We lease catering equipment to restaurants and look after it ourselves. Our customers are short of waiters. They want a self-driving restaurant delivery robot that carries dishes from the kitchen to the tables and brings used plates back. It works among guests and chairs, on tiles that may be wet or greasy, and soup gets spilt on it. Guests and staff take dishes from either side or from behind. One trip serves three tables, so the three orders stay apart. Our technicians repair it in the restaurant, between lunch and dinner, with hand tools.

| Need | Target or limit |
|---|---|
| Volume | 2,000 a year |
| Load | three orders of 10 kg |
| Room for each order | four bowls, 180 mm across and 170 mm high |
| Height at which dishes stand | 300 to 900 mm |
| Plan and height | at most 580 x 580 mm and 1,300 mm |
| Aisle, driving straight | 650 mm wide |
| Turning round | within a 750 mm circle |
| Mass without dishes | at most 60 kg |
| Speed, loaded, on the level | 1.2 m/s |
| Ramp and door sill | 5 degrees; 10 mm square edge at creeping speed |
| Tilt without falling, loaded | 10 degrees |
| Work between charges | 12 hours |
| Charging | at most 4 hours |
| Emergency stop | ISO 13850; works without software; at most 1 m from full speed on the level |
| Battery change | with the robot standing on the floor |
| Drive wheel change | without opening the body |
| Factory cost | at most 2,600 euros |

The designer's answer:

**What the load asks for**

Dishes weigh 30 kg and the robot about 51.8 kg, so 81.8 kg or 800 N stands on the floor. On a 5 degree ramp 70 N pulls it back. I allow 2 percent for rolling, another 16 N. The other hard cases are a sill, a greasy stop, and three full trays hanging on whatever holds them.

**Turning inside 750 mm**

Two driven wheels steer by their difference in speed. With the axle 160 mm behind the middle, the front would sweep at least 408 mm from the turning point: an 816 mm circle. I put the axle in the middle, with castors ahead and behind. The tray corners then sweep 677 mm.

**Trays open on three sides**

Two side frames would support each tray at both ends, but guests reach in from the sides. One mast at the front leaves both sides and the rear open. Its price is bending. The dishes and about 12 kg of trays and brackets hang 249 mm behind the middle of its tubes: 411 N x 0.249 m = 102 N m. Two steel tubes of 40 x 30 x 2 mm have 4,680 mm3 of section modulus together, so they see 22 MPa. Stiffness matters more: the mast's bending lowers the top tray's rear edge by about 1 mm.

Each tray lies on two 25 x 3 mm tubes welded to a 10 mm plate with four M6 screws. The trays are 500 x 430 mm, 228 mm apart, with 198 mm clear between a mat and the arms above. They are 2.5 mm aluminium; steel of that gauge would add about 9 kg and use up the mass limit. Silicone mats keep dishes from sliding. The trays' lips are open at the corners, where spilt soup would run off and could scald a guest, so each mat is moulded with a rim 20 mm high all round. On the 5 degree ramp, with the robot leaning back another 1.2 degrees under full trays, the rim holds 481 x 20 x 20 / (2 x tan 6.2°) = 886,000 mm3, or nearly 0.9 litre, less what the other dishes displace. A much higher one would get in the way: over this one a 170 mm bowl passes under the arms with 8 mm to spare.

The mast stands ahead of the axle and the trays' middle 43 mm behind it. I estimate the empty robot's centre at 31 mm ahead; the full load brings it to (51.8 x 31 - 30 x 43) / 81.8 = 4 mm.

**Torque in 93 mm**

The ramp needs (70 + 16) N x 0.075 m / 2 = 3.2 N m a wheel. Speeding up at 0.5 m/s2 on it takes 4.8 N m. Between the battery bay and the tyre lie 93 mm, of which the suspension takes 51 mm. The rest is too short for a usual geared motor in line with the axle. A frameless motor goes inside the 150 mm wheel and drives it directly: 3.5 N m rated, 7 peak, at 153 rpm for 1.2 m/s. Two 6002 bearings carry the wheel. Flats on the fixed shaft pass the torque into a clamp.

**Keeping the tyres down**

A rigid chassis on six supports can lift a drive wheel on an uneven tile. Each wheel therefore rides on a trailing arm with a spring damper, with 7 mm of drop and 10 mm of rise. Each tyre carries 133 N empty and 195 N loaded. The pivot is 94 mm high and 124 mm ahead of the axle, so each newton of braking takes 0.76 N off the tyre. A long, low arm keeps that loss down.

Rigid 60 mm castors at a 10 mm sill would need 1.12 times their load. Even with empty trays, at about 94 N on each front one, that is 210 N, and the motors push 187 N at peak. So I buy castors with sprung trailing links, which yield to the sill. A fixed wheel 5 mm off the floor ahead of them shares the climb. The front springs are preloaded to 150 N to hold the nose up; the rear ones are soft, so the tyres take much of the payload.

**A drum with a gap to see through**

A laser scanner needs a level slit near the floor. I split the body there: four 12 mm posts carry the upper frame over a 45 mm groove, with the scanner hanging in its front. The trays' 411 N acts between the front and rear posts, which stand 324 mm apart, and presses with about 260 N on the rear pair and 150 N on the front one. Two depth cameras in the mast look ahead, one up and one down to the floor before the skirt. The motor drivers lie on the upper plate, out of the wheels' spray. 

**Twelve hours, and a stop without software**

A 25.6 V, 25 Ah LiFePO4 pack holds 640 Wh, or 53 W over 12 hours. Electronics and lights take about 34 W. The other 19 W covers driving, which needs 16 N x 1.2 m/s = 19 W at the wheels only while it moves. An 8 A charger needs 25 / 8 = 3.1 hours.

Each of the stop button's two contacts opens one of two relays in series. The motors are then shorted and brake by themselves. A friction brake in each wheel would also hold on a ramp. I left it out for cost, but it must go in: closed by springs when power fails or the stop button is pressed, and good for at least 70 N x 0.075 m / 2 = 2.6 N m. Its room, price and current have to be worked out, as has a hand release for pushing a dead robot aside.

**Cut, folded and moulded**

The cost aim settles the frame and trays. At 2,000 robots a year I don't want press tools for large steel parts, so the frame is S235 sheet and tube, cut, folded and welded, with S355 in the drive arms. The trays are folded too. Their lips stop short of the round corners, where a drawn tray would be closed but needs a large die. The curved covers repay moulds: ABS for drum and mast, PC-ABS for the head, diffusing PC for the light ring. They get draft and walls of 2 to 3 mm. Hub covers, 8,000 a year, are die cast in A380 and turned where they locate. Pins and shafts are turned from C45. Castors, dampers, motor cores, bearings, battery, computer, sensors and display are bought.

**Cables**

Motor leads leave through the hollow shafts, with a loop for the arm's travel, to a sealed plug under the base plate. Two ducts cross the groove. Leads for the head climb between the mast's tubes and round the neck bracket.

**Building and servicing**

Suspension, castors and power board go on the welded chassis, then deck, posts and light ring. The upper frame follows with drivers, the mast's rear cover, head, upper shell and the mast's front cover. The lower shell rises from below. Wheels, battery and trays go in last, since they come out most. A drive wheel drops out after two screws and a plug. The battery slides out forwards after two door screws, two gate screws and the plug of its leads.

**Check against the brief**

- Volume: not shown. The processes chosen suit it, but the hours for welding and assembly have to be worked out.
- Load: met at rest, with the mast at 22 MPa where S235 yields at 235; jolts at sills are to be tested.
- Room for orders: met on all three trays. Four bowls take 360 x 360 x 170 mm of at least 481 x 398 x 198 mm. The head leans over the top one's front edge, so tall items stand further back there.
- Dish height: met, 338 to 795 mm.
- Size: met, 500 x 506 x 1,168 mm.
- Aisle: met, 75 mm free each side.
- Turning: met, 677 mm.
- Mass: met, 51.8 kg.
- Speed: to be tested; the level needs only 0.6 N m a wheel.
- Ramp: to be tested. Holding speed takes 3.2 of the rated 3.5 N m, a thin margin that rests on the 2 percent for rolling; grip when wet is open too.
- Sill: missed on wet tiles by estimate; on dry ones to be tested. I estimate 171 N of the 187 N peak, well above the rated 93 N. But at a friction of 0.3 the loaded tyres grip with only 2 x 0.3 x 195 N / (1 - 0.3 x 0.76) = 152 N, so on wet tiles it would stick: a larger fixed wheel or softer front springs must be worked out.
- Tilt: to be tested; estimate 12 degrees.
- Running time: to be tested.
- Charging: 3.1 hours at full current; the tail is to be tested.
- Emergency stop: missed on a ramp, where the loaded robot creeps on for want of friction brakes. On the level to be tested; estimate 0.7 m at a friction of 0.3, and more on greasier tiles. ISO 13850 is to be assessed.
- Battery and wheel change: met; for a wheel the robot must be raised, since it comes out downwards.
- Repair in the restaurant: screws, clips and plugs need only hand tools; changing a motor driver, under the upper shell, is still to be timed.
- Soup on the body: open. The hatch has a curb, but the upper shell's gap round the mast, over the motor drivers' plate, has none and needs one before release.
- Cost: not costed, so 2,600 euros isn't shown; parts and labour have to be priced. Folded sheet and bought castors serve it; the brakes will add to it.

It has some weak spots. Without power, or after an emergency stop, the loaded robot as drawn creeps down a 5 degree ramp at (70 - 16) N / 170 N per m/s = 0.3 m/s. Empty, it tips at about 55 N forward on the head, which a child can manage: as drawn it isn't fit to work among guests. The front castors and the fixed wheel must move forward, within the 74 mm of depth still free; how far, and what it does at a sill and at the foot of a ramp, has to be worked out. All 74 mm would add only about 508 N x 0.074 m / 1.1 m = 34 N to that push, so whether a child still tips it must be tested. Full trays lean it back by about 1.2 degrees, and with the castors swung forward its front ones lift at about 6.5 degrees. On a wet ramp it must stop gently, which an emergency stop can't; so the controller caps its speed on ramps, and wherever its map marks tiles that get greasy, at what stopping tests there allow, since it can't see grease. A bowl may weigh 10 kg / 4 = 2.5 kg; if 1 kg of that is the bowl itself, it holds about 1.5 litres of soup, and on a ramp a mat's rim keeps in 0.9 litre at most. More than 0.9 litre spilt on a ramp, or less among other dishes or at a hard stop, can still run over a mat's rim and scald a guest; that is to be tested with full bowls, and where the robot's way has a ramp, soup must ride under lids.

The model that follows doesn't yet have the friction brakes, the front castors and fixed wheel further forward, the remedy for wet sills or the curb round the mast. All four hold up its release, as do the tests of the speed caps and the mats' rims: please let no robot among guests before all six are in place and tested.

design.py (build123d, millimetres) builds the pieces and their assembly, and ends with product, the parts list, where each made piece names the folder of its shop programs. Its other words: bodies: what moves as one, the first standing still; joins: how the copies of a body hold; joints: a tree, each at 0 in the pose drawn; stops: copies that meet at the end of a range; loops: pins that close a linkage; rolls: how it runs on the floor; springs: their two ends; cables: drawn only; order: each copy with the way it comes from, and how far; show: about six seconds of the product at work; along: threaded on before the wire is fixed; carries: the load of its use; yearly: how many are made in a year; spec: the ratings, loads, sizes and flows of such a product; drives: what moves each axis; tools: tool points with their payload. Part 1 of 4:

FILE: design.py
"""Restaurant serving robot: drum base on two hub motors, one mast, three trays and a head. It drives toward +y."""

import math
from functools import cache

from build123d import *


SIDES = (-1, 1)
LOW = (Align.CENTER, Align.CENTER, Align.MIN)
HIGH = (Align.CENTER, Align.CENTER, Align.MAX)
X, Y, Z = Vector(1, 0, 0), Vector(0, 1, 0), Vector(0, 0, 1)
CLEAR = {3: 3.4, 4: 4.5, 5: 5.5, 6: 6.6, 10: 10.5}  # clearance holes for metric screws
PITCH = {3: 0.5, 4: 0.7, 5: 0.8, 6: 1, 10: 1.5}
THIN, SHEET, THICK = 2, 3, 8  # steel gauges; bends have an inside radius of one thickness
WALL, THIN_WALL, SEAM = 3, 2.5, 0.5  # mouldings
DRAFT, PIN_DRAFT = math.tan(math.radians(1)), math.tan(math.radians(0.6))
SHUT_OFF = 3  # degrees, where the halves of a mould shut on each other


def corners(x, y):
    return [(i * x, j * y) for i in SIDES for j in SIDES]


# Drum
SKIRT_R, SKIRT_Z, BAND_H, BAND_STEP = 235, 22, 15, 2
LOWER_R, LOWER_TOP = 226, 168
RING_Z = LOWER_TOP + SEAM
LED_R, LED_RIB_H = 202, 10  # the rib that the LED strip is wound on
GROOVE_R, GROOVE_FLOOR, GROOVE_TOP = 212, 186, 231
UPPER_R, UPPER_TOP_R, UPPER_TOP, UPPER_EDGE = 228.5, 226, 303, 4
PORT_D, PORT_Z = 32, 109
CAP_D, CAP_T, CAP_TAB, CAP_AT = 34, 4, 4, (-246, 99)  # the cap hangs open at this y and z
POST_D, POST_X, POST_Y, COLLAR_D = 12, 84, 162, 24
DIMPLE_AT, DIMPLE_D, DIMPLE_DEEP = (113, 140), 14, 0.5  # a round mark beside each post
DUCT_X, DUCT_Y, DUCT_D = 114, 40, 34  # cable ducts across the groove
RING_SCREW_X, RING_SCREW_Y, RING_WELL_FLOOR = 50, 105, 2
LOWER_PILLAR_X, LOWER_PILLAR_Y, LUG_W = 160, 132, 18
SHELL_TURN = 7  # on a work stand the lower shell is unscrewed, turned so far and lowered
DOOR_W, DOOR_SILL, SWITCH_WINDOW = 206, 70, (22, 40)  # the battery comes out at the front while the robot stands on the floor
UPPER_PILLAR_X, UPPER_PILLAR_Y, UPPER_PILLAR_H = 165, 105, 60
HATCH, HATCH_Y, HATCH_SCREW, CURB_H, LID = (158, 170), -60, (60, 91), 1.5, (166, 194, 1.5)  # over the computer

# Trays
TRAY_W, TRAY_D, TRAY_R, TRAY_T, LIP_H, LIP_R = 500, 430, 50, 2.5, 16, 5
TRAY_Y, TRAY_Z, TRAY_PITCH = -43, 334, 228
TRAY_LEVELS = [TRAY_Z + k * TRAY_PITCH for k in range(3)]
MAT_T, MAT_INSET, RIPPLE_PITCH, RIPPLE_FIRST, RIPPLE_W, RIPPLE_DEEP = 2, 7, 10, 6, 1.8, 0.6
MAT_RIM_W, MAT_RIM_H = 2.5, 20  # above the mat; it holds nearly 0.9 litre on the ramp, and a 170 mm bowl still passes over it
RIPPLES = [((85, 225), 0, 17), ((-163, 92), 0, 16), ((-265, -200), 0, 22), ((88, -122), 0, 23), ((85, 225), 17, 26)]  # centre, first ring and the one after the last; earlier ones lie on top
ARM_SPAN, ARM_D, ARM_WALL, ARM_TIP = 192, 25, 3, -192
TRAY_SCREW_Y, SINK_D = (-170, -20, 130), 6.72
BOLT_X, BOLT_ROWS = 20, (-2, -42)  # the bracket's four screws, from the tray's underside
BRACKET_TOP, BRACKET_LOW, BRACKET_T = 7, -51, 10

# Mast
MAST_Y, MAST_RIM_Y, MAST_W, MAST_TOP, SHOULDER_R = 184, 193, 238, 938, 80
MAST_FRONT_Y, CROWN_R, RIM_H, RIM_W = 248, 85, 4, 2  # the front's bulge
MAST_SCREWS = [(80, 897), (100, 815), (100, 512), (107, 342)]
MAST_WELL_D, MAST_WELL_Y = 8, 194
TUBE_W, TUBE_D, TUBE_WALL, TUBE_R, TUBE_X, TUBE_TOP = 40, 30, 2, 4, 55, 885
PAD_W, PAD_Y = 96, MAST_Y - 1
TUBE_Y = PAD_Y + THICK
COVER_SCREW_X, COVER_SCREW_Z, SPINE_PILOT = 62, -10, 2.8  # behind the brackets
TYPE_PLATE, TYPE_PLATE_Z = (86, 50, 0.8), 393
SPEAKER_D, SPEAKER_Z, SPEAKER_PLUG_Z, INLINE_PLUG = 50, 832, 800, (9, 7, 18)  # its plug is on the left spine tube
EYE_TILT, EYE_AT, EYE_WINDOW, EYE_RISE, PANE = 20, (34, 36), (66, 18), 45, (72, 22, 1.5)  # the low depth camera looks ahead and up
FLOOR_EYE_TILT, FLOOR_EYE_AT, NICHE_W, NICHE_H = 55, (37, 18), 90, 60  # the high one looks out of a niche, and sees the floor from 0.15 to 1.1 m ahead of the skirt
EYE_D = 12
PAD_MID, EYE_SCREW_X, EYE_HOLE_X = (BRACKET_TOP + BRACKET_LOW) / 2, 7, 24
EYE_PADS = [(TRAY_LEVELS[0] + PAD_MID, 1), (TRAY_LEVELS[2] + PAD_MID, -1)]  # height of the bracket's foot, and whether it looks up or down

# Head, in its own frame: x across, y out of the screen, z up the neck
HEAD_TILT, NECK_Z, NECK_W, TONGUE_Z = 26, 895, 110, 24
HEAD = Pos(0, MAST_Y, NECK_Z) * Rot(HEAD_TILT, 0, 0)
HEAD_W, HEAD_H, HEAD_R, HEAD_MID, HEAD_SEAM, HEAD_D, HEAD_BEVEL = 274, 186, 48, 156, 28, 56, 9
VENT_Z, VENT_PITCH, VENT_H, VENTS, SLOT_Z, SLOT_H = 184, 6.5, 3, 5, 166, 7
PRY_Z, PRY_NOTCH = 130, (7, 12, 1)
BUTTON_AT, BUTTON_DISH, BUTTON_DEEP = (89, 99), 26, 4
GLASS, LCD = (262, 174, 1.5), (228, 143, 5)  # 10.1 inch display
HEAD_SCREW_X, HEAD_SCREW_Z = 43, 48  # under the chin: without these two the front shell slides down off its hooks, with the display in it
HOOK_X, HOOK_Z, HOOK_NOTCH, HOOK_PLAY, RAIL_END, RAIL_Z = 58, 220, (13, 8), 0.3, 74, (215, 232)  # the hooks catch in notches of the crest bracket's rail
HOOK, HOOK_WINDOW = (14.5, 9.5), (14, 5)  # a hook at its root, and the window over it at its toe
NECK_PLATE_W, NECK_PLATE_T, NECK_PLATE_Y, NECK_BOLT, NECK_BOLT_Z = 66, 4, 14, (108, 40), 155
NECK_BAR_H, NECK_BAR_R = 16, 10  # the neck bracket's two cross bars hold the head near its rim
HEAD_BOARD, HEAD_BOARD_AT = (62, 54, 1.6), (-78, 12, 152)
CREST_X, CREST_Y, CREST_TOP, CREST_H, CREST_R, CREST_WALL = (-105, 50), (80, 119), 1141, 30, 15, 2
STOP_X, STOP_BOSS_H, FISHEYE_X, FISHEYE_D = -67, 9, 22, 16
CREST_MID, CREST_CAP_H = sum(CREST_Y) / 2, 13
CREST_SCREW_X, CREST_SCREW_Y, CREST_SEAT = (-86, -48, 0), 91, 1125  # the crest's bosses stand on a steel bracket
CREST_BRACKET_X, CREST_BRACKET_Y, CREST_BOLTS = (-92, 6), 24, [(x, HOOK_Z + 6) for x in (-82, -40, 2, 44)]

# Chassis
BASE_R, BASE_Z, BASE_T = 220, 70, 5
BASE_TOP = BASE_Z + BASE_T
BATTERY, BATTERY_PAD = (126, 290, 91), (100, 40, 6)
BATTERY_SOCKET, STRAP, STRAP_Z = (-20, 152), (80, 20, 20), 122
WING_X, WING_Y, WING_W, WING_TOP = 80, 198, 30, 163  # two uprights beside the battery's way out: their middle and front face
GATE_Z, GATE_H, DOOR_SCREW_Z, SWITCH_Z, SWITCH_HOLE = 90, 24, 110, 139, (15, 34)
BAY_X, BAY_Y, FLANGE_X = 64, 146, 89  # inside faces, and the edge of the sides' flange
DECK_Z, DECK_T, DECK_R, DECK_SCREW_X, DECK_SCREW_Y = 170, 4, 13, 79, (-130, 130)
EDGE_STRIP, EDGE_STRIP_X, EDGE_STRIP_Y = (24, 6, 1), 65, 147  # length, depth and wall; where the battery's leads cross the deck's rear and right edge
UPPER_PLATE_R, UPPER_PLATE_Z, BEAM_END, GROMMET_HOLE = 222, 232, -180, 30
FRAME_Z = UPPER_PLATE_Z + DECK_T
GUSSET_Y, GUSSET_H = 110, 44
NECK_PAD_Z, NECK_PAD_BOLTS = (825, TUBE_TOP), [(x, 855 + z) for x, z in corners(18, 18)]
CARRIER, CARRIER_Y, CARRIER_PILLAR, CARRIER_PILLAR_H = (200, 170, 3), -60, (90, 70), 35
COMPUTER, COMPUTER_Y, COMPUTER_HOLES = (146, 102, 1.6), -84, (69, 47)  # 3.5 inch board
IMU_AT, IMU_HOLE = (0, 45), 16  # on the upper plate, between the beams
SCANNER_Y, SCANNER_HOLE = 172, 21
DRIVER, DRIVER_AT = (120, 88, 1.6), (144, -38)  # on the upper plate, out of the wheels' spray, at this x and y
POWER, POWER_Z = (160, 80, 1.6), 127  # on the bay's rear end, over the closed part of the base plate and the rear castors' nuts
BOARD_R, BOARD_HOLE = 2, 3.2
BOARD_EDGE, STANDOFF_H, STANDOFF_D, CLINCH_D = 4.5, 10, 4.2, 6.4  # the last two are the holes of self-clinching M3 standoffs and M5 nuts
PORT_Y, PORT_FOOT, TETHER_Z = -210, (12, -196), PORT_Z + 13.5  # the bracket's outer face, its screws, and the slot for the cap's strap
SOCKET_D, SOCKET_FLATS = 20, 19

# Suspension, each arm built about its own middle plane; places are (y, z)
# Each drive wheel rides on a long, low trailing arm, whose spring damper stands on the frame. Each castor has a trailing link and a spring of its own, and yields to a sill.
# All is drawn with empty trays. Each tyre then carries 133 N, and 195 N under the full payload.
ARM_X, LEVER_W, SUPPORT_W, DRIVE_WEB_L, PIVOT_TUBE = 98, 42, 50.8, 44, (18, 2)
DRIVE_PIVOT, DRIVE_HORN, DRIVE_STOP, DRIVE_SWING = (124, 94), (6, 102), (76, 102), [-3.2, 4.6]  # the wheel drops 7 and rises 10
DAMPER_TOP, EYE_PLAY, STOP_PLAY = (72, 152), 0.5, 0.3  # the damper's pin in the support; the play beside its eyes, and round the stop pin in its slot
PIN_D, DAMPER_PIN_D, BUSH_D, PIN_HEAD, PIN_TAIL, CLIP_PLAY = 10, 8, 12, 2, 3.5, 0.5
CLIPS = {10: (8, 16, 1), 8: (6, 12, 0.7)}  # DIN 6799 by pin: groove, outside, thickness
SUPPORT_Y, SUPPORT_BOLT_X, SUPPORT_BOLT_Y = (60, 137), 12, (72, 110)
CLAMP, CLAMP_BOLT, AXLE_SLOT = (35, 44, THICK), 14, 14.4  # slot, screws and plug are open below, so that a wheel is changed with all covers on
ARM_WELL_Y, WHEEL_WELL, MOTOR_SOCKET = (-44, 36), (147, 90), (82, -66)
CASTOR_D, CASTOR_W, CASTOR_WHEEL_W, CASTOR_TRAIL, CASTOR_STEM = 60, 50, 17, 20, 15
FRONT_CASTOR, REAR_CASTOR = (76, 153), (58, -160)  # x and y of the stems; the rear ones stand as far back under the trays as their wheels can swing clear of the skirt and of each other
LINK_PIVOT, LINK_W, CASTOR_SPRING_X, CASTOR_SPRING_Z, CASTOR_SPRING_D = (-10, -28), 8, 33, (-44, -10), 13  # behind the stem, and from the base plate
LINK_STOP, LINK_STOP_D, LINK_SWING = (3, -33), 4, {"front": [0, 9.3], "rear": [-12, 14.7]}  # the front wheels rise 5; the rear ones drop 6 and rise 8
SILL_Y, SILL_D, SILL_W, SILL_GAP = 182, 50, 18, 5  # a wheel just off the floor, ahead of the castors: it halves a sill for them, and catches the nose
SILL_PLATE, SILL_HOLES = (56, 40, 2), (20, 14)

# Hub motor, built about z, which points outward from the wheel's middle
WHEEL_D, WHEEL_W, WHEEL_X = 150, 40, 180
AXLE_Z = WHEEL_D / 2
ROTOR_D, ROTOR_BORE, ROTOR_SCREW_R, ROTOR_RIB = 132, 116, 62, (113, 3)  # the magnet ring stops on the rib
MAGNET_BORE, MAGNET_W, STATOR_D, STATOR_W, POLES, SLOTS = 105, 22, 103.6, 20, 20, 18
COVER_D, COVER_T, COVER_DISH_D, COVER_BOSS_D, COVER_TOP, COVER_HOLE, SEAL_D = 131, 3.5, 113, 39, 29, 4.3, 26
TERMINAL_R, READER_R, READER_PEGS, ENCODER_D, ENCODER_PILOT, ENCODER_T = 25, 17, [(21, 3), (21, 9)], 48, 36, 1
BEARING, BEARING_Z, WAVE_GAP = (15, 32, 9), 10, 1  # 6002; a wave washer behind the outer one takes up the end play
SHAFT_D, SHAFT_FLATS, SHAFT_BORE, STATOR_SEAT, SHAFT_COLLAR = 14, 12, 8, 18, 20
SHAFT_END, SHAFT_STEP, LEAD_Z, LEAD_D = ARM_X - LEVER_W / 2 - WHEEL_X, ARM_X + LEVER_W / 2 - WHEEL_X, -5, 8

TRAY_SCREWS = [(s * ARM_SPAN / 2, y) for s in SIDES for y in TRAY_SCREW_Y]
BRACKET_BOLTS = [(s * BOLT_X, z) for s in SIDES for z in BOLT_ROWS]
COVER_SCREWS = [(s * COVER_SCREW_X, z + COVER_SCREW_Z) for s in SIDES for z in TRAY_LEVELS]
HEAD_SCREWS = [(s * HEAD_SCREW_X, HEAD_SCREW_Z) for s in SIDES]
NECK_BOLTS = [(x, NECK_BOLT_Z + z) for x, z in corners(*NECK_BOLT)]
HEAD_BOARD_SCREWS = [(HEAD_BOARD_AT[0] + x, HEAD_BOARD_AT[2] + z) for x, z in corners(HEAD_BOARD[0] / 2 - BOARD_EDGE, HEAD_BOARD[1] / 2 - BOARD_EDGE)]
DISPLAY_FLOOR = HEAD_D - GLASS[2] - LCD[2] - 1
FISHEYE_Z, FISHEYE_SCREWS = CREST_TOP - 8, [(FISHEYE_X + s * 13, CREST_MID) for s in SIDES]
CARRIER_Z = FRAME_Z + CARRIER_PILLAR_H
COMPUTER_SCREWS = [(x, COMPUTER_Y + y) for x, y in corners(*COMPUTER_HOLES)]
CARRIER_SCREWS = [(x, CARRIER_Y + y) for x, y in corners(*CARRIER_PILLAR)]
SCANNER_SCREWS = [(x, SCANNER_Y + y) for x, y in corners(SCANNER_HOLE, SCANNER_HOLE)]
IMU_SCREWS = [(IMU_AT[0] + s * IMU_HOLE, IMU_AT[1]) for s in SIDES]
SILL_SCREWS = [(x, SILL_Y + y) for x, y in corners(*SILL_HOLES)]
SUPPORT_BOLTS = [(s * SUPPORT_BOLT_X, y) for s in SIDES for y in SUPPORT_BOLT_Y]
DECK_SCREWS = [(s * DECK_SCREW_X, y) for s in SIDES for y in DECK_SCREW_Y]
ROTOR_SCREWS = [(ROTOR_SCREW_R * math.cos(k * math.pi / 3), ROTOR_SCREW_R * math.sin(k * math.pi / 3)) for k in range(6)]
CREST_SCREWS = [(x, CREST_SCREW_Y) for x in CREST_SCREW_X]
HATCH_SCREWS = [(x, HATCH_Y + y) for x, y in corners(*HATCH_SCREW)]
GROMMETS = [(s * DUCT_X, DUCT_Y) for s in SIDES] + [(0, SCANNER_Y - 46)]
LOWER_PILLARS = corners(LOWER_PILLAR_X, LOWER_PILLAR_Y)
LUG_R, LUG_ANGLES = math.hypot(*LOWER_PILLARS[0]), [math.degrees(math.atan2(y, x)) for x, y in LOWER_PILLARS]
POST_H = UPPER_PLATE_Z - DECK_Z - DECK_T

# Where the plugs stand on each board
DRIVER_PLUGS = {"bus": (-42, 19), "phases": (8, 18), "sensors": (34, -38), "control": (-12, -38)}
POWER_PLUGS = {"battery": (46, 15), "left bus": (-56, 24), "right bus": (-44, 24), "charger": (24, -4), "pilot": (12, -6), "battery data": (69, 14),
               "left control": (-69, 10), "right control": (69, 25), "computer": (69, 3), "head": (-69, -1), "stop": (-69, -12), "lights": (69, -18)}
HEAD_PLUGS = {"supply": (14, -20), "speaker": (0, -20), "audio": (-13, -20), "display": (-12, 20), "button": (8, 20)}


def facing(at, way, x=None):
    """The place at a point whose z looks along way."""
    return Location(Plane(at, x_dir=x, z_dir=way))


def across(y):
    """The sketch plane (x, z) at y; its normal is -y."""
    return Plane.XZ.offset(-y)


def folded(points, t, radius=None):
    """The section of a strip t thick, bent along these points of its middle line."""
    points, radius = [Vector(p) for p in points], radius or t
    lefts = [Z.cross(b - a).normalized() for a, b in zip(points, points[1:])]
    mitres = [(a + b) / (1 + a.dot(b)) * (t / 2) for a, b in zip(lefts[:1] + lefts, lefts + lefts[-1:])]
    with BuildSketch() as section:
        with BuildLine():
            Polyline(*[p + m for p, m in zip(points, mitres)], *[p - m for p, m in zip(points, mitres)][::-1], close=True)
        make_face()
        for p, m, a, b in zip(points[1:], mitres[1:], lefts, lefts[1:]):
            inward = m if a.cross(b).Z > 0 else -m
            fillet(section.vertices().sort_by_distance(p + inward)[0], radius)
            fillet(section.vertices().sort_by_distance(p - inward)[0], radius + t)
    return section.face()


def revolved(*points):
    """A solid of revolution about z through these corners: (radius, z), or (radius, z, fillet)."""
    section = Face(Wire.make_polygon([(r, 0, z) for r, z, *_ in points]))
    for r, z, radius in (p for p in points if len(p) == 3):
        section = section.fillet_2d(radius, section.vertices().sort_by_distance((r, 0, z))[:1])
    return Solid.revolve(section, 360, Axis.Z)


def peg(at, way, d, length, draft=DRAFT):
    """A drafted round boss or core pin, d across at its small end, which lies at the point."""
    return Solid.make_cone(d / 2, d / 2 + length * draft, length, Plane(at, z_dir=way))


# ---------------------------------------------------------------- drum


def make_lower_shell():
    band, under = SKIRT_Z + BAND_H, LOWER_TOP - WALL
    with BuildPart() as lug:  # it lies on a pillar, with a rib on each side
        with BuildSketch(Plane.XY.offset(under)):
            with Locations((LUG_R, 0)):
                Circle(LUG_W / 2)
                Rectangle(LOWER_R - WALL / 2 - LUG_R, LUG_W, align=(Align.MIN, Align.CENTER))
                Circle(CLEAR[4] / 2, mode=Mode.SUBTRACT)
        extrude(amount=WALL)
        for side in SIDES:
            for z, start, end, thick in ((under, LUG_R, LOWER_R - WALL / 2, 1.9), (under - 22, LOWER_R - 2.5, LOWER_R - 0.5, 1.1)):
                with BuildSketch(Plane.XY.offset(z)):
                    with Locations((start, side * (LUG_W / 2 - 2))):
                        Rectangle(end - start, thick, align=(Align.MIN, Align.CENTER))
            loft()
    with BuildPart() as shell:
        with BuildSketch(Plane.XZ):
            Polygon((SKIRT_R, SKIRT_Z), (SKIRT_R - 0.4, band), (SKIRT_R - BAND_STEP, band + 1.5), (LOWER_R, LOWER_TOP), (LOWER_R - WALL, LOWER_TOP),
                    (SKIRT_R - BAND_STEP - WALL, band), (SKIRT_R - WALL - 0.4, band - 1.5), (SKIRT_R - WALL, SKIRT_Z), align=None)
        revolve(axis=Axis.Z)
        add([Rot(0, 0, angle) * lug.part for angle in LUG_ANGLES])
        add([port_pin(), door_notch()], mode=Mode.SUBTRACT)
    return shell.part


@cache
def door_notch():
    """It is open at the shell's top edge"""
    with BuildPart() as notch:
        with BuildSketch(across(SKIRT_R)) as outline:
            high = LOWER_TOP - DOOR_SILL
            with Locations((0, DOOR_SILL)):
                Trapezoid(DOOR_W + 2 * high * DRAFT, high, 89, rotation=180, align=(Align.CENTER, Align.MAX))
            fillet(outline.vertices().group_by(Axis.Y)[0], 8)
        extrude(amount=50)
    return notch.part


def lower_cone(inset=0):
    """The lower shell's wall, carried on above."""
    foot, slope = SKIRT_Z + BAND_H + 1.5, (SKIRT_R - BAND_STEP - LOWER_R) / (LOWER_TOP - SKIRT_Z - BAND_H - 1.5)
    return revolved((0, foot), (SKIRT_R - BAND_STEP - inset, foot), (LOWER_R - inset - 40 * slope, LOWER_TOP + 40), (0, LOWER_TOP + 40))


def door_wells(d, floor):
    return [peg((s * WING_X, WING_Y + floor, DOOR_SCREW_Z), Y, d, 30, 2 * DRAFT) for s in SIDES]


def make_battery_door():
    """It lies flush in the notch and stands on the bay's wings; the main switch is reached through its window"""
    with BuildPart() as door:
        with BuildSketch(across(WING_Y - 2)) as outline:
            high = LOWER_TOP - DOOR_SILL
            with Locations((0, DOOR_SILL + SEAM)):
                Trapezoid(DOOR_W - 2 * SEAM + 2 * high * DRAFT, high, 89, rotation=180, align=(Align.CENTER, Align.MAX))
            fillet(outline.vertices().group_by(Axis.Y)[0], 8)
        extrude(amount=-40, taper=0.6)
        split(bisect_by=Plane.XY.offset(LOWER_TOP), keep=Keep.BOTTOM)
        add(lower_cone(), mode=Mode.INTERSECT)
        add(lower_cone(WALL), mode=Mode.SUBTRACT)
        add([well & lower_cone(1) for well in door_wells(13.5, 0)])
        add(door_wells(9, THIN_WALL), mode=Mode.SUBTRACT)
        with Locations(*[facing((s * WING_X, WING_Y, DOOR_SCREW_Z), Y) for s in SIDES]):
            Cylinder(CLEAR[4] / 2, THIN_WALL, align=LOW, mode=Mode.SUBTRACT)
        with BuildSketch(across(WING_Y)):
            with Locations((WING_X, SWITCH_Z + 1)):
                RectangleRounded(*SWITCH_WINDOW, 4)
        extrude(amount=-30, taper=-1, mode=Mode.SUBTRACT)
    return door.part


def make_port_cap():
    """A plug on a strap, whose barbed end hangs in the port bracket."""
    (y, z), inside, grip = CAP_AT, PORT_Y + THIN, PORT_D / 2 + 0.4
    with BuildPart() as cap:
        with Locations(facing((0, y, z), Y)):
            Cylinder(CAP_D / 2, CAP_T - 1, align=LOW)
            fillet(cap.edges().filter_by(GeomType.CIRCLE).sort_by(Axis.Y)[0], 1.5)
        with Locations(facing((0, y + CAP_T - 1, z - CAP_D / 2), Y)):  # the tab that it is pulled by
            Cylinder(CAP_TAB, 1.5, align=HIGH)
        plug = facing((0, y + CAP_T - 1, z), Y) * revolved((0, 0), (grip, 0), (grip, 3.5), (grip - 1, 5), (0, 5))  # flat on top for the strap
        add(plug.split(Plane.XY.offset(z + TETHER_Z - PORT_Z - 1.5), Keep.BOTTOM))
        extrude(Plane.YZ * folded([(y + 1.5, z + 10), (y + 1.5, TETHER_Z), (inside + 1, TETHER_Z)], 2, 4), amount=3, both=True)
        with BuildSketch(Plane.XY.offset(TETHER_Z)):
            Polygon((-4.2, inside), (4.2, inside), (2.5, inside + 5), (-2.5, inside + 5), align=None)
            with Locations((0, PORT_Y - 1)):
                Rectangle(10, 2)
        extrude(amount=1, both=True)
    return cap.part


def port_pin(length=20):
    return peg((0, -LOWER_R + 3, PORT_Z), -Y, PORT_D, length)


@cache
def ring_body(inset=0):
    """The groove's floor with its rounded shoulder."""
    with BuildPart() as body:
        with BuildSketch(Plane.XZ):
            with BuildLine():
                rim, edge = (LOWER_R - 0.2 - inset * 1.05, RING_Z), (GROOVE_R - inset * 0.4, GROOVE_FLOOR - inset)
                RadiusArc(rim, edge, -(34 - inset))
                Polyline(edge, (0, edge[1]), (0, RING_Z), rim)
            make_face()
        revolve(axis=Axis.Z)
    return body.part


def make_light_ring():
    under = GROOVE_FLOOR - WALL
    with BuildPart() as ring:
        add(ring_body())
        add(ring_body(WALL), mode=Mode.SUBTRACT)
        add(revolved((LED_R - 1.8, under), (LED_R, under), (LED_R - LED_RIB_H * DRAFT, under - LED_RIB_H), (LED_R - 1.8 + LED_RIB_H * DRAFT, under - LED_RIB_H)))
        with Locations(*[(x, y, GROOVE_FLOOR) for x, y in corners(POST_X, POST_Y)]):
            Cone(COLLAR_D / 2, COLLAR_D / 2 - 1, 1.5, align=LOW)
            Cylinder(POST_D / 2 + 0.75, 4 * WALL, mode=Mode.SUBTRACT)
        add([peg((x, y, GROOVE_FLOOR - DIMPLE_DEEP), Z, DIMPLE_D - 2 * DIMPLE_DEEP, DIMPLE_DEEP, 1) for x, y in corners(*DIMPLE_AT)], mode=Mode.SUBTRACT)
        for side in SIDES:
            top, high = (side * DUCT_X, DUCT_Y, UPPER_PLATE_Z - 1), UPPER_PLATE_Z - 1 - under
            add(peg(top, -Z, DUCT_D + 2 * 2, high))
            add(peg(top, -Z, DUCT_D, high), mode=Mode.SUBTRACT)
        for x, y in corners(RING_SCREW_X, RING_SCREW_Y):  # wells that stand on the deck
            add(peg((x, y, DECK_Z + DECK_T), Z, 14, under - DECK_Z - DECK_T, 2 * DRAFT))
            add(peg((x, y, DECK_Z + DECK_T + RING_WELL_FLOOR), Z, 9.5, 12, 2 * DRAFT), mode=Mode.SUBTRACT)
        with Locations(*[(x, y, DECK_Z + DECK_T) for x, y in corners(RING_SCREW_X, RING_SCREW_Y)]):
            Cylinder(CLEAR[4] / 2, WALL, align=LOW, mode=Mode.SUBTRACT)
    return ring.part


@cache
def upper_body(inset=0):
    with BuildPart() as body:
        with BuildSketch(Plane.XZ) as half:
            Polygon((0, GROOVE_TOP), (UPPER_R - inset, GROOVE_TOP), (UPPER_TOP_R - inset, UPPER_TOP - inset), (0, UPPER_TOP - inset), align=None)
            corner = half.vertices().group_by(Axis.Y)[-1].sort_by(Axis.X)[-1]
            if inset:
                chamfer(corner, UPPER_EDGE - inset)
            else:
                fillet(corner, UPPER_EDGE)
        revolve(axis=Axis.Z)
    return body.part


@cache
def mast_gap():
    """What the mast and the lowest tray bracket take out of the upper drum. Without that bracket and the front cover, the shell lifts off past the rear cover."""
    with BuildPart() as gap:
        with BuildSketch(Plane.XY.offset(GROOVE_TOP - 1)):
            wide, rear, front = ARM_SPAN / 2 - 8, PAD_Y - BRACKET_T - 2, MAST_RIM_Y - SEAM
            side, behind = MAST_W / 2 - RIM_W + SEAM, MAST_Y - SEAM
            half = [(wide, rear), (wide, behind), (side - 5, behind), (side, behind + 5), (side, front), (140, front), (140, 260)]
            Polygon(*half, *[(-x, y) for x, y in half[::-1]], align=None)
        extrude(amount=UPPER_TOP - GROOVE_TOP + 2, taper=-0.6)
    return gap.part


def make_upper_shell():
    under, seat = UPPER_TOP - WALL, FRAME_Z + UPPER_PILLAR_H
    with BuildPart() as shell:
        add(upper_body())
        add(upper_body(WALL), mode=Mode.SUBTRACT)
        with BuildSketch(Plane.XY.offset(under)):  # ribs under the top
            with Locations((-100, 0), (100, 0)):
                Rectangle(1.7, 340)
            with Locations((0, -162), (0, 70)):
                Rectangle(280, 1.7)
        extrude(amount=-6, taper=1)
        with BuildSketch(Plane.XY.offset(UPPER_TOP)):  # a curb keeps spills out of the hatch
            with Locations((0, HATCH_Y)):
                RectangleRounded(HATCH[0] + 4, HATCH[1] + 4, 8)
        extrude(amount=CURB_H, taper=3)
        with BuildSketch(Plane.XY.offset(under)):
            with Locations((0, HATCH_Y)):
                RectangleRounded(*HATCH, 6)
        extrude(amount=WALL + CURB_H, taper=-1, mode=Mode.SUBTRACT)
        for x, y in HATCH_SCREWS:
            add([peg((x, y, UPPER_TOP + CURB_H), -Z, 6.2, CURB_H, 3 * DRAFT), peg((x, y, under - 6.5), Z, 6.2, 6.5)])
            add(peg((x, y, under - 4.5), Z, 2.2, 4.5 + WALL + CURB_H, PIN_DRAFT), mode=Mode.SUBTRACT)
        for x, y in corners(UPPER_PILLAR_X, UPPER_PILLAR_Y):
            add(peg((x, y, seat), Z, 15, under - seat, 2 * DRAFT))
            add(peg((x, y, seat + WALL), Z, 10, 10, 2 * DRAFT), mode=Mode.SUBTRACT)
        with Locations(*[(x, y, seat) for x, y in corners(UPPER_PILLAR_X, UPPER_PILLAR_Y)]):
            Cylinder(CLEAR[4] / 2, WALL, align=LOW, mode=Mode.SUBTRACT)
        add(mast_gap(), mode=Mode.SUBTRACT)
    return shell.part


def make_hatch_lid():
    with BuildPart() as lid:
        with BuildSketch():
            RectangleRounded(*LID[:2], 6)
            with Locations(*corners(*HATCH_SCREW)):
                Circle(CLEAR[3] / 2, mode=Mode.SUBTRACT)
        extrude(amount=LID[2])
    return lid.part


# ---------------------------------------------------------------- trays


def make_tray():
    """Its origin is the middle of its underside."""
    bend = 2 * TRAY_T
    with BuildPart() as tray:
        with BuildSketch():
            RectangleRounded(TRAY_W, TRAY_D, TRAY_R)
            with Locations(*[(0, s * TRAY_D / 2) for s in SIDES]):  # reliefs beside the lips
                RectangleRounded(TRAY_W - 2 * TRAY_R + 2 * TRAY_T, 2 * (bend + TRAY_T), 1, mode=Mode.SUBTRACT)
            with Locations(*[(s * TRAY_W / 2, 0) for s in SIDES]):
                RectangleRounded(2 * (bend + TRAY_T), TRAY_D - 2 * TRAY_R + 2 * TRAY_T, 1, mode=Mode.SUBTRACT)
            Rectangle(TRAY_W - 2 * TRAY_R, TRAY_D - 2 * bend)
            Rectangle(TRAY_W - 2 * bend, TRAY_D - 2 * TRAY_R)
        extrude(amount=TRAY_T)
        for turn, out, long in ((0, TRAY_W, TRAY_D), (90, TRAY_D, TRAY_W), (180, TRAY_W, TRAY_D), (270, TRAY_D, TRAY_W)):
            with BuildSketch(Plane.XZ.rotated((0, 0, turn))):
                with Locations((out / 2 - bend, bend)):
                    Circle(bend)
                    Circle(bend - TRAY_T, mode=Mode.SUBTRACT)
                    Rectangle(bend, bend, align=(Align.MIN, Align.MAX), mode=Mode.INTERSECT)
                with Locations((out / 2, bend)):
                    Rectangle(TRAY_T, LIP_H - bend, align=(Align.MAX, Align.MIN))
            extrude(amount=long / 2 - TRAY_R, both=True)
        fillet([e for e in tray.edges().group_by(Axis.Z)[-1] if e.length < 2 * TRAY_T], LIP_R)
        with Locations(*[(x, y - TRAY_Y, TRAY_T) for x, y in TRAY_SCREWS]):
            CounterSinkHole(CLEAR[3] / 2, SINK_D / 2, counter_sink_angle=90)
    return tray.part


def make_mat():
    with BuildSketch() as field:
        RectangleRounded(TRAY_W - 2 * MAT_INSET - 6, TRAY_D - 2 * MAT_INSET - 6, TRAY_R - MAT_INSET - 3)
    free, grooves = field.sketch, []
    for centre, first, last in RIPPLES:
        radii = [RIPPLE_FIRST + k * RIPPLE_PITCH for k in range(first, last)]
        for r in radii:
            with BuildSketch() as groove:
                with Locations(centre):
                    Circle(r + RIPPLE_W / 2)
                    Circle(r - RIPPLE_W / 2, mode=Mode.SUBTRACT)
            grooves += [face for face in (groove.sketch & free or Sketch()).faces() if face.area > 15]
        free = free - Pos(centre) * Circle(radii[-1] + 2 * RIPPLE_W)
    with BuildPart() as mat:
        with BuildSketch():
            RectangleRounded(TRAY_W - 2 * MAT_INSET, TRAY_D - 2 * MAT_INSET, TRAY_R - MAT_INSET)
        extrude(amount=MAT_T)
        with BuildSketch(Plane.XY.offset(MAT_T)):  # the rim keeps spills in, at the tray's open corners too
            RectangleRounded(TRAY_W - 2 * MAT_INSET, TRAY_D - 2 * MAT_INSET, TRAY_R - MAT_INSET)
            inset = MAT_INSET + MAT_RIM_W
            RectangleRounded(TRAY_W - 2 * inset, TRAY_D - 2 * inset, TRAY_R - inset, mode=Mode.SUBTRACT)
        extrude(amount=MAT_RIM_H)
        extrude([Pos(0, 0, MAT_T) * face for face in grooves], amount=RIPPLE_DEEP, dir=-Z, mode=Mode.SUBTRACT)
    return mat.part


def make_bracket_plate():
    """Its origin lies on the drum's axis, level with the tray's underside."""
    out, neck, under = (ARM_SPAN + ARM_D) / 2 + 4, (ARM_SPAN - ARM_D) / 2, -ARM_D - 4
    half = [(PAD_W / 2, BRACKET_LOW), (neck, under), (out, under), (out, 3), (neck, 3), (PAD_W / 2, BRACKET_TOP)]
    with BuildPart() as plate:
        with BuildSketch(across(PAD_Y)) as outline:
            Polygon(*half, *[(-x, z) for x, z in half[::-1]], align=None)
            fillet(outline.vertices(), 8)
            with Locations(*BRACKET_BOLTS):
                Circle(6 / 2, mode=Mode.SUBTRACT)  # M6
        extrude(amount=BRACKET_T)
    return plate.part


def make_bracket_arm():
    with BuildPart() as arm:
        with BuildSketch(across(PAD_Y - BRACKET_T)):
            Circle(ARM_D / 2)
            Circle(ARM_D / 2 - ARM_WALL, mode=Mode.SUBTRACT)
        extrude(amount=PAD_Y - BRACKET_T - ARM_TIP)
        with Locations(*[(0, y) for y in TRAY_SCREW_Y]):
            Cylinder(3 / 2, ARM_D, align=LOW, mode=Mode.SUBTRACT)  # M3
    return arm.part


# ---------------------------------------------------------------- mast covers


def pillow(edge, x, low, high):
    """A slab with round corners: its edge, a face in (radius, y), runs round the corner centres at +-x and at z = low and high."""
    depth = edge.bounding_box()
    with BuildPart() as slab:
        with Locations((0, depth.center().Y, (low + high) / 2)):
            Box(2 * x, depth.size.Y, high - low)
        for turn, start, way in ((0, (x, 0, low), Z * (high - low)), (-90, (x, 0, high), -X * 2 * x), (180, (-x, 0, high), Z * (low - high)), (90, (-x, 0, low), X * 2 * x)):
            side = Pos(start) * Rot(0, turn, 0) * edge
            add([Solid.extrude(side, way), Solid.revolve(side, 90, Axis(start, Y))])
    return slab.part


@cache
def rear_body(inset=0):
    r = SHOULDER_R - RIM_W - inset
    with BuildSketch() as edge:
        Polygon((0, MAST_Y + inset), (r - 0.08 * (MAST_RIM_Y - MAST_Y - inset), MAST_Y + inset), (r, MAST_RIM_Y), (0, MAST_RIM_Y), align=None)
        fillet(edge.vertices().group_by(Axis.Y)[0].sort_by(Axis.X)[-1], 7 - inset)
    return pillow(edge.face(), MAST_W / 2 - SHOULDER_R, GROOVE_TOP, MAST_TOP - SHOULDER_R)


@cache
def front_body(inset=0):
    """A crown that falls to a narrow rim all round."""
    crown_y, rim_y = MAST_FRONT_Y - CROWN_R, MAST_RIM_Y + RIM_H
    flat = SHOULDER_R - math.sqrt(CROWN_R**2 - (rim_y - crown_y) ** 2)
    r = flat + math.sqrt((CROWN_R - inset) ** 2 - (rim_y - crown_y) ** 2)
    with BuildSketch() as edge:
        with BuildLine():
            Polyline((flat, MAST_FRONT_Y - inset), (0, MAST_FRONT_Y - inset), (0, MAST_RIM_Y), (r + 0.2, MAST_RIM_Y), (r, rim_y))
            RadiusArc((r, rim_y), (flat, MAST_FRONT_Y - inset), inset - CROWN_R)
        make_face()
    return pillow(edge.face(), MAST_W / 2 - SHOULDER_R, GROOVE_TOP - 10, MAST_TOP - SHOULDER_R)


@cache
def rear_openings():
    """The notch for the neck, and windows for the spine's pads."""
    with BuildPart() as openings:
        with BuildSketch(across(MAST_RIM_Y + 1)):
            with Locations((0, NECK_Z - SEAM)):
                Rectangle(NECK_W + 2 * SEAM, 60, align=(Align.CENTER, Align.MIN))
            with Locations(*[(0, z + PAD_MID) for z in TRAY_LEVELS]):
                RectangleRounded(PAD_W + 3, BRACKET_TOP - BRACKET_LOW + 3, 2)
        extrude(amount=MAST_RIM_Y - MAST_Y + 2, taper=-1)
    return openings.part


def rear_wells():
    """Screw wells, each with the level of its floor and of its underside."""
    return [(s * x, z, MAST_WELL_Y, MAST_WELL_Y + THIN_WALL) for x, z in MAST_SCREWS for s in SIDES] + [(x, z, TUBE_Y - THIN_WALL, TUBE_Y) for x, z in COVER_SCREWS]


def make_mast_rear_cover():
    inside = MAST_Y + THIN_WALL
    with BuildPart() as cover:
        add(rear_body())
        add(rear_body(THIN_WALL), mode=Mode.SUBTRACT)
        split(bisect_by=Plane.XY.offset(UPPER_TOP + SEAM))
        add([peg((x, under, z), -Y, MAST_WELL_D + 3.4, under - inside + 1) for x, z, floor, under in rear_wells()])
        add([peg((x, floor, z), -Y, MAST_WELL_D, floor - MAST_Y + 1) for x, z, floor, under in rear_wells()], mode=Mode.SUBTRACT)
        with Locations(*[facing((x, floor, z), Y) for x, z, floor, under in rear_wells()]):
            Cylinder(3.9 / 2, THIN_WALL, align=LOW, mode=Mode.SUBTRACT)
        add(rear_openings(), mode=Mode.SUBTRACT)
    return cover.part


@cache
def neck_notch():
    with BuildPart() as notch:
        with BuildSketch(across(204)):
            with Locations((0, MAST_TOP - 12)):
                Rectangle(NECK_W + 2 * SEAM, 40)
        extrude(amount=15, taper=-1)
    return notch.part


def eye_place(tilt, at):
    """The middle of a depth camera's back, from its bracket's foot."""
    return Pos(0, *at) * Rot(tilt, 0, 0)


EYE_FEET = [Pos(0, TUBE_Y, z) * Rot(0, 90 - 90 * way, 0) for z, way in EYE_PADS]
EYES = [EYE_FEET[0] * eye_place(EYE_TILT, EYE_AT), EYE_FEET[1] * eye_place(FLOOR_EYE_TILT, FLOOR_EYE_AT)]
CEILING = EYES[1] * Pos(0, EYE_D + 1 + PANE[2] + WALL, 0)  # the niche's, square to the camera; its z runs into the niche


@cache
def niche(grow=0):
    """The floor camera's niche: a ceiling, and a long slope back to the cover's face"""
    mouth, apex = ((CEILING * Pos(0, 0, z)).position for z in (-20, PANE[1] / 2 + 1))
    foot = Vector(0, MAST_FRONT_Y, apex.Z - NICHE_H)
    with BuildPart() as room:
        with BuildSketch(Plane.YZ):
            Polygon(*[(p.Y, p.Z) for p in (apex, foot + (foot - apex) * 0.3, mouth)], align=None)
            if grow:
                offset(amount=grow, kind=Kind.INTERSECTION)
        extrude(amount=NICHE_W, both=True)
        with BuildSketch(across(MAST_FRONT_Y + 1)):
            with Locations((0, apex.Z)):
                Rectangle(NICHE_W + 2 * grow, 4 * NICHE_H)
        extrude(amount=30, taper=2, mode=Mode.INTERSECT)
        walls = room.edges().filter_by(lambda e: abs(e.center().X) > NICHE_W / 4).sort_by(Axis.Y)[:4]
        ridge = [] if grow else room.edges().sort_by(Axis.Y)[:1]  # behind, it stays flat for the pane
        fillet([*walls, *ridge], WALL / 2 + grow)
    return room.part


def make_mast_front_cover():
    seat = MAST_WELL_Y + THIN_WALL
    spots = [(s * x, seat, z) for x, z in MAST_SCREWS for s in SIDES]
    with BuildPart() as cover:
        add(front_body())
        add(front_body(WALL), mode=Mode.SUBTRACT)
        split(bisect_by=Plane.XY.offset(GROOVE_TOP))
        add([peg(at, Y, 7, 40, PIN_DRAFT) & front_body(WALL / 2) for at in spots])
        add([peg((x, y + 31, z), -Y, 2.25, 31, PIN_DRAFT) & front_body(WALL) for x, y, z in spots], mode=Mode.SUBTRACT)
        add(peg((0, MAST_FRONT_Y - WALL - 3, SPEAKER_Z), Y, SPEAKER_D + 3.6, 3))  # the speaker's seat
        add(peg((0, MAST_FRONT_Y - WALL, SPEAKER_Z), -Y, SPEAKER_D + 0.4, 3), mode=Mode.SUBTRACT)
        add(niche(WALL) & front_body(1))
        fillet(cover.edges(Select.NEW), WALL / 2)  # where the niche meets the crown
        add(niche(), mode=Mode.SUBTRACT)
        with BuildSketch(across(MAST_FRONT_Y)):  # the floor camera's window
            with Locations((0, (CEILING * Pos(0, 0, -2)).position.Z)):
                RectangleRounded(EYE_WINDOW[0], EYE_WINDOW[1] * math.cos(math.radians(FLOOR_EYE_TILT)), 2)
        extrude(amount=25, taper=1, mode=Mode.SUBTRACT)
        with BuildSketch(across(MAST_FRONT_Y)):
            with Locations((0, EYE_PADS[0][0] + EYE_RISE)):
                RectangleRounded(*EYE_WINDOW, 4)
            with Locations((0, SPEAKER_Z)):
                for k in range(1, 4):
                    with PolarLocations(6.5 * k, 6 * k):
                        Circle(3 / 2)
        extrude(amount=WALL, mode=Mode.SUBTRACT)
        add(neck_notch(), mode=Mode.SUBTRACT)
    return cover.part


def make_camera_pane():
    """It shuts a depth camera's window from inside"""
    with BuildPart() as pane:
        with BuildSketch():
            RectangleRounded(*PANE[:2], 3)
        extrude(amount=PANE[2])
    return pane.part


def make_type_plate():
    with BuildPart() as plate:
        with BuildSketch():
            RectangleRounded(*TYPE_PLATE[:2], 1.5)
        extrude(amount=TYPE_PLATE[2])
    return plate.part


# ---------------------------------------------------------------- head


def head_slab(near, far, radius):
    """Part of the head between two (inset, y) stations, with its edge rounded at the far one."""
    with BuildSketch() as edge:
        Polygon((0, near[1]), (HEAD_R - near[0], near[1]), (HEAD_R - far[0], far[1]), (0, far[1]), align=None)
        fillet(edge.vertices().sort_by_distance((HEAD_R - far[0], far[1]))[0], radius)
    return pillow(edge.face(), HEAD_W / 2 - HEAD_R, HEAD_MID - HEAD_H / 2 + HEAD_R, HEAD_MID + HEAD_H / 2 - HEAD_R)


@cache
def back_body(inset=0):
    """The bevelled back of the head, with the neck."""
    slope = HEAD_BEVEL / HEAD_SEAM
    side, half = inset * math.hypot(1, slope), NECK_W / 2 - inset
    with BuildPart() as body:
        add(head_slab((side, HEAD_SEAM), (side + HEAD_BEVEL - inset * slope, inset), 3.5 - inset))
        with BuildSketch(Plane.XY.offset(-inset)) as neck:
            Polygon((-half + 0.7, inset), (half - 0.7, inset), (half, HEAD_SEAM), (-half, HEAD_SEAM), align=None)
            fillet(neck.vertices().group_by(Axis.Y)[0], 3.2 - inset)
        extrude(amount=HEAD_MID)
    return body.part


@cache
def face_body(inset=0):
    """The glossy band and the bezel."""
    return head_slab((inset, HEAD_SEAM), (inset + 1, HEAD_D - inset), 4 - inset)


@cache
def back_slots():
    """Vents in both bevels, and the service slot on the right."""
    with BuildPart() as slots:
        with BuildSketch(across(HEAD_SEAM - 2)):
            x = HEAD_W / 2 - HEAD_BEVEL / 2 - 1.2
            with Locations(*[(s * x, VENT_Z + k * VENT_PITCH) for s in SIDES for k in range(VENTS)]):
                Rectangle(4.4, VENT_H - 0.6)
            with Locations((x, SLOT_Z)):
                Rectangle(4.4, SLOT_H - 0.6)
        extrude(amount=HEAD_SEAM, taper=-1)
    return slots.part


@cache
def crest_window(way):
    """The way from the crest into the head: a notch on each side of the seam."""
    with BuildPart() as window:
        with BuildSketch(across(HEAD_SEAM - way)):
            with Locations((CREST_BRACKET_X[0] - 1, HEAD_MID + HEAD_H / 2)):
                Rectangle(FISHEYE_X + 20 - CREST_BRACKET_X[0], 26, align=(Align.MIN, Align.CENTER))
        extrude(amount=-14 if way > 0 else 20, taper=1)
    return window.part


def make_head_rear_shell():
    x, z = BUTTON_AT
    with BuildPart() as shell:
        add(back_body())
        add(back_body(THIN_WALL), mode=Mode.SUBTRACT)
        with Locations(facing((x, 0, z), Y)):  # the power button's dish
            Cone(BUTTON_DISH / 2 + 3, BUTTON_DISH / 2 - 2, BUTTON_DEEP + 2, align=LOW)
            Cone(BUTTON_DISH / 2, BUTTON_DISH / 2 - 4, BUTTON_DEEP, align=LOW, mode=Mode.SUBTRACT)
            Cylinder(12.2 / 2, 20, mode=Mode.SUBTRACT)
        for spots, top, outside, hole in ((HEAD_SCREWS, HEAD_SEAM, 7, 2.4), (NECK_BOLTS, NECK_PLATE_Y, 12, 5.75), (HEAD_BOARD_SCREWS, HEAD_BOARD_AT[1], 5.8, 2.2),
                                          (CREST_BOLTS, CREST_BRACKET_Y, 7, 2.4)):
            add([peg((x, top, z), -Y, outside, top - THIN_WALL, PIN_DRAFT) for x, z in spots])
            add([peg((x, THIN_WALL, z), Y, hole, top - THIN_WALL, PIN_DRAFT) for x, z in spots], mode=Mode.SUBTRACT)
        add([back_slots(), crest_window(-1)], mode=Mode.SUBTRACT)
        wide, high, deep = PRY_NOTCH
        with BuildSketch(across(HEAD_SEAM - 1)):  # a notch beside the seam, to prise the shells apart
            with Locations((HEAD_W / 2 - deep - HEAD_BEVEL / HEAD_SEAM, PRY_Z)):
                Rectangle(wide, high, align=(Align.MIN, Align.CENTER))
        extrude(amount=wide + 1, taper=-10, mode=Mode.SUBTRACT)
    return shell.part


@cache
def display_room(grow=0):
    """The stepped pocket for the cover glass and the panel behind it; its step is rounded so that the wall stays even"""
    with BuildPart() as room:
        with BuildSketch(across(HEAD_D - GLASS[2] - grow)):
            with Locations((0, HEAD_MID)):
                RectangleRounded(GLASS[0] + 0.6 + 2 * grow, GLASS[1] + 0.6 + 2 * grow, HEAD_R - 6 + grow)
        extrude(amount=-GLASS[2] - grow, taper=-1)
        with BuildSketch(across(DISPLAY_FLOOR - grow)):
            with Locations((0, HEAD_MID)):
                RectangleRounded(LCD[0] + 1.5 + 2 * grow, LCD[1] + 1.5 + 2 * grow, 2 + grow)
        extrude(amount=DISPLAY_FLOOR - HEAD_D, taper=-1)
        ledge = room.faces().filter_by(Axis.Y).sort_by(Axis.Y)[1]
        fillet(ledge.inner_wires()[0].edges(), 1.5 * THIN_WALL - grow)
        fillet(room.faces().sort_by(Axis.Y)[0].edges(), 0.5 * THIN_WALL + grow)
    return room.part


@cache
def hook_window():
    """The room over a hook's toe, which is open to the display's pocket. The toe's slope leads it behind the rail."""
    top = HOOK_Z - HOOK_PLAY
    with BuildPart() as window:
        with BuildSketch(across(CREST_BRACKET_Y - 1)):
            with Locations((0, top)):
                Rectangle(*HOOK_WINDOW, align=(Align.CENTER, Align.MIN))
        extrude(amount=CREST_BRACKET_Y - 1 - DISPLAY_FLOOR, taper=-SHUT_OFF)
        split(bisect_by=Plane((0, CREST_BRACKET_Y, top), z_dir=(0, 1, 0.15)))
    return window.part

def make_head_front_shell():
    with BuildPart() as shell:
        add(face_body())
        add(face_body(THIN_WALL), mode=Mode.SUBTRACT)
        add(display_room(THIN_WALL) & face_body(1))
        fillet(shell.edges(Select.NEW), THIN_WALL / 2)  # where the glass's ledge meets the band
        add(display_room(), mode=Mode.SUBTRACT)
        with BuildSketch(across(HEAD_SEAM)):  # the tongue that closes the neck
            with Locations((0, TONGUE_Z)):
                Rectangle(NECK_W, HEAD_MID - HEAD_H / 2 - TONGUE_Z + 1, align=(Align.CENTER, Align.MIN))
        extrude(amount=-THIN_WALL, taper=1)
        fillet(shell.edges(Select.NEW).sort_by(Axis.Y)[-1], THIN_WALL / 2)  # its root
        with BuildSketch(across(DISPLAY_FLOOR - THIN_WALL)):  # the hooks
            with Locations(*[(s * HOOK_X, HOOK_Z + 0.5) for s in SIDES]):
                Rectangle(*HOOK)
        extrude(amount=DISPLAY_FLOOR - CREST_BRACKET_Y, taper=SHUT_OFF)
        add([Pos(s * HOOK_X, 0, 0) * hook_window() for s in SIDES], mode=Mode.SUBTRACT)
        with Locations(*[facing((x, HEAD_SEAM, z), Y) for x, z in HEAD_SCREWS]):
            Cylinder(3.9 / 2, THIN_WALL, align=LOW, mode=Mode.SUBTRACT)
        with BuildSketch(across(DISPLAY_FLOOR)):  # window for the display's plugs
            with Locations((0, HEAD_MID)):
                RectangleRounded(170, 84, 10)
        extrude(amount=THIN_WALL, mode=Mode.SUBTRACT)
        add(crest_window(1), mode=Mode.SUBTRACT)
    return shell.part


@cache
def crest_body(inset=0):
    """Its origin is on the floor under the drum's axis."""
    with BuildPart() as body:
        with BuildSketch(Plane.XY.offset(CREST_TOP - inset)):
            with Locations((sum(CREST_X) / 2, CREST_MID)):
                RectangleRounded(CREST_X[1] - CREST_X[0] - 2 * inset, CREST_Y[1] - CREST_Y[0] - 2 * inset, CREST_R - inset)
        extrude(amount=inset - CREST_H, taper=-1)
        if inset:
            fillet(body.edges().group_by(Axis.Z)[-1], CREST_WALL / 2)
        else:
            with BuildSketch(Plane.XY.offset(CREST_TOP - CREST_CAP_H)):  # the ledge under its cap
                with Locations((sum(CREST_X) / 2, CREST_MID)):
                    RectangleRounded(CREST_X[1] - CREST_X[0] + 3 * SEAM, CREST_Y[1] - CREST_Y[0] + 3 * SEAM, CREST_R + 1.5 * SEAM)
            extrude(amount=CREST_CAP_H - CREST_H, taper=-1)
        with BuildSketch(Plane.XY.offset(CREST_TOP - inset)):  # the stop button's boss
            with Locations((STOP_X, CREST_MID)):
                SlotOverall(54 - inset, 36 - 1.7 * inset)
        with BuildSketch(Plane.XY.offset(CREST_TOP + STOP_BOSS_H - inset)):
            with Locations((STOP_X, CREST_MID)):
                SlotOverall(34 - inset, 30 - 1.7 * inset)
        loft()
    return body.part


def make_head_crest():
    with BuildPart() as crest:
        add(crest_body())
        add(crest_body(CREST_WALL), mode=Mode.SUBTRACT)
        add([HEAD * back_body(), HEAD * face_body()], mode=Mode.SUBTRACT)
        add([peg((x, y, FISHEYE_Z), Z, 4.6, CREST_TOP - CREST_WALL - FISHEYE_Z) for x, y in FISHEYE_SCREWS])
        with Locations(*[(x, y, FISHEYE_Z) for x, y in FISHEYE_SCREWS]):
            Cylinder(1.75 / 2, CREST_TOP - CREST_WALL - FISHEYE_Z, align=LOW, mode=Mode.SUBTRACT)
        for x, y in CREST_SCREWS:
            high = CREST_TOP - CREST_WALL - CREST_SEAT
            add(peg((x, y, CREST_SEAT), Z, 6.2, high + STOP_BOSS_H, PIN_DRAFT) & crest_body(1))
            add(peg((x, y, CREST_SEAT + high - 2), -Z, 2.2, high - 2, PIN_DRAFT), mode=Mode.SUBTRACT)
        with Locations((STOP_X, CREST_MID, CREST_TOP + STOP_BOSS_H)):
            Cylinder(16.2 / 2, CREST_WALL, align=HIGH, mode=Mode.SUBTRACT)
        with Locations((FISHEYE_X, CREST_MID, CREST_TOP)):
            Cylinder(FISHEYE_D / 2 + 0.3, CREST_WALL, align=HIGH, mode=Mode.SUBTRACT)
    return crest.part


# ---------------------------------------------------------------- chassis and frame


def board_holes(board):
    return corners(board[0] / 2 - BOARD_EDGE, board[1] / 2 - BOARD_EDGE)


@cache
def socket_hole():
    """A round socket's panel hole, with flats against turning."""
    with BuildSketch() as hole:
        Circle(SOCKET_D / 2 + 0.1)
        Rectangle(SOCKET_FLATS + 0.2, 2 * SOCKET_D, mode=Mode.INTERSECT)
    return hole.sketch


def make_base_plate():
    with BuildPart() as plate:
        with BuildSketch() as outline:
            Circle(BASE_R)
            (x, y), (rear, front) = WHEEL_WELL, ARM_WELL_Y
            for s in SIDES:  # the well for the wheel and its arm
                well = [(240, y), (x, y), (x, front), (BAY_X - 3, front), (BAY_X - 3, rear), (x, rear), (x, -y), (240, -y)]
                Polygon(*[(s * u, v) for u, v in well[::s]], align=None, mode=Mode.SUBTRACT)
            fillet(outline.vertices().filter_by(lambda v: 50 < abs(v.X) < 210), 5)
            with Locations(*[Rot(0, 0, angle + SHELL_TURN) * Pos(LUG_R + 10, 0) for angle in LUG_ANGLES]):  # the lower shell's lugs pass here
                SlotCenterToCenter(20, LUG_W + 5, mode=Mode.SUBTRACT)
            for spots, d in (([(s * ARM_X + u, v) for s in SIDES for u, v in SUPPORT_BOLTS], CLEAR[6]), (FRONT_CASTORS + REAR_CASTORS, CLEAR[10]),
                             (LOWER_PILLARS, CLEAR[4]), (BASE_TAPS, 4)):  # the last are M4
                with Locations(*spots):
                    Circle(d / 2, mode=Mode.SUBTRACT)
            with Locations(*MOTOR_SOCKETS):
                add(socket_hole(), mode=Mode.SUBTRACT)
        extrude(outline.faces().sort_by(SortBy.AREA)[-1], amount=BASE_T)
    return plate.part


FRONT_CASTORS, REAR_CASTORS, MOTOR_SOCKETS = ([(s * x, y) for s in SIDES] for x, y in (FRONT_CASTOR, REAR_CASTOR, MOTOR_SOCKET))
BASE_TAPS = [(s * PORT_FOOT[0], PORT_FOOT[1]) for s in SIDES] + SILL_SCREWS


def make_bay_side():
    """The right one in place; turned round, it is the left one."""
    with BuildPart() as side:
        extrude(Plane.XZ * folded([(BAY_X + SHEET / 2, BASE_TOP), (BAY_X + SHEET / 2, DECK_Z - SHEET / 2), (FLANGE_X, DECK_Z - SHEET / 2)], SHEET), amount=BAY_Y, both=True)
        with BuildSketch(Plane.YZ.offset(BAY_X)):
            with Locations((0, BASE_TOP)):  # room for the motor's leads
                RectangleRounded(8 - 2 * ARM_WELL_Y[0], 100, 10)
        extrude(amount=SHEET, mode=Mode.SUBTRACT)
        with Locations(*[(DECK_SCREW_X, y, DECK_Z) for y in DECK_SCREW_Y]):
            Cylinder(CLINCH_D / 2, SHEET, align=HIGH, mode=Mode.SUBTRACT)
    return side.part


def make_bay_end():
    with BuildPart() as end:
        with BuildSketch(across(-BAY_Y)):
            with Locations((0, BASE_TOP)):
                Rectangle(POWER[0] + 8, DECK_Z - BASE_TOP - 1, align=(Align.CENTER, Align.MIN))
            with Locations(*[(x, POWER_Z + z) for x, z in board_holes(POWER)]):
                Circle(STANDOFF_D / 2, mode=Mode.SUBTRACT)
        extrude(amount=SHEET)
    return end.part


def make_bay_wing():
    """An upright that takes the gate, the door and, on the right, the main switch."""
    with BuildPart() as wing:
        with BuildSketch(across(WING_Y)) as outline:
            with Locations((0, BASE_TOP)):
                Rectangle(WING_W, WING_TOP - BASE_TOP, align=(Align.CENTER, Align.MIN))
            fillet(outline.vertices().group_by(Axis.Y)[-1], 4)
            with Locations((0, SWITCH_Z)):
                Rectangle(*SWITCH_HOLE, mode=Mode.SUBTRACT)
            for z, d in ((GATE_Z, CLINCH_D), (DOOR_SCREW_Z, 4)):  # the last is M4
                with Locations((0, z)):
                    Circle(d / 2, mode=Mode.SUBTRACT)
        extrude(amount=SHEET)
    return wing.part


def make_battery_gate():
    """A stirrup that holds the battery in its bay; without it the battery slides out."""
    x, back, front = BAY_X - 4, BAY_Y + THIN / 2, WING_Y + THIN / 2
    half = [(x, back), (x, front), (WING_X + 11, front)]
    with BuildPart() as gate:
        extrude(Plane.XY.offset(GATE_Z) * folded([(-u, v) for u, v in half[::-1]] + half, THIN), amount=GATE_H / 2, both=True)
        with Locations(*[facing((s * WING_X, WING_Y, GATE_Z), Y) for s in SIDES]):
            Cylinder(CLEAR[5] / 2, THIN, align=LOW, mode=Mode.SUBTRACT)
    return gate.part


def make_deck():
    with BuildPart() as deck:
        with BuildSketch():
            RectangleRounded(2 * (POST_X + DECK_R), 2 * (POST_Y + DECK_R), DECK_R)
            with Locations((0, -POST_Y - DECK_R)):  # over the power board
                RectangleRounded(100, 50, 10, mode=Mode.SUBTRACT)
            with Locations((0, 0)):
                RectangleRounded(90, 90, 15, mode=Mode.SUBTRACT)
            for spots, d in ((corners(POST_X, POST_Y), CLEAR[6]), (DECK_SCREWS, CLEAR[5]), (corners(RING_SCREW_X, RING_SCREW_Y), 4)):  # the last are M4
                with Locations(*spots):
                    Circle(d / 2, mode=Mode.SUBTRACT)
        extrude(amount=DECK_T)
    return deck.part


POST_TAP, POST_DRILL = 15, 19
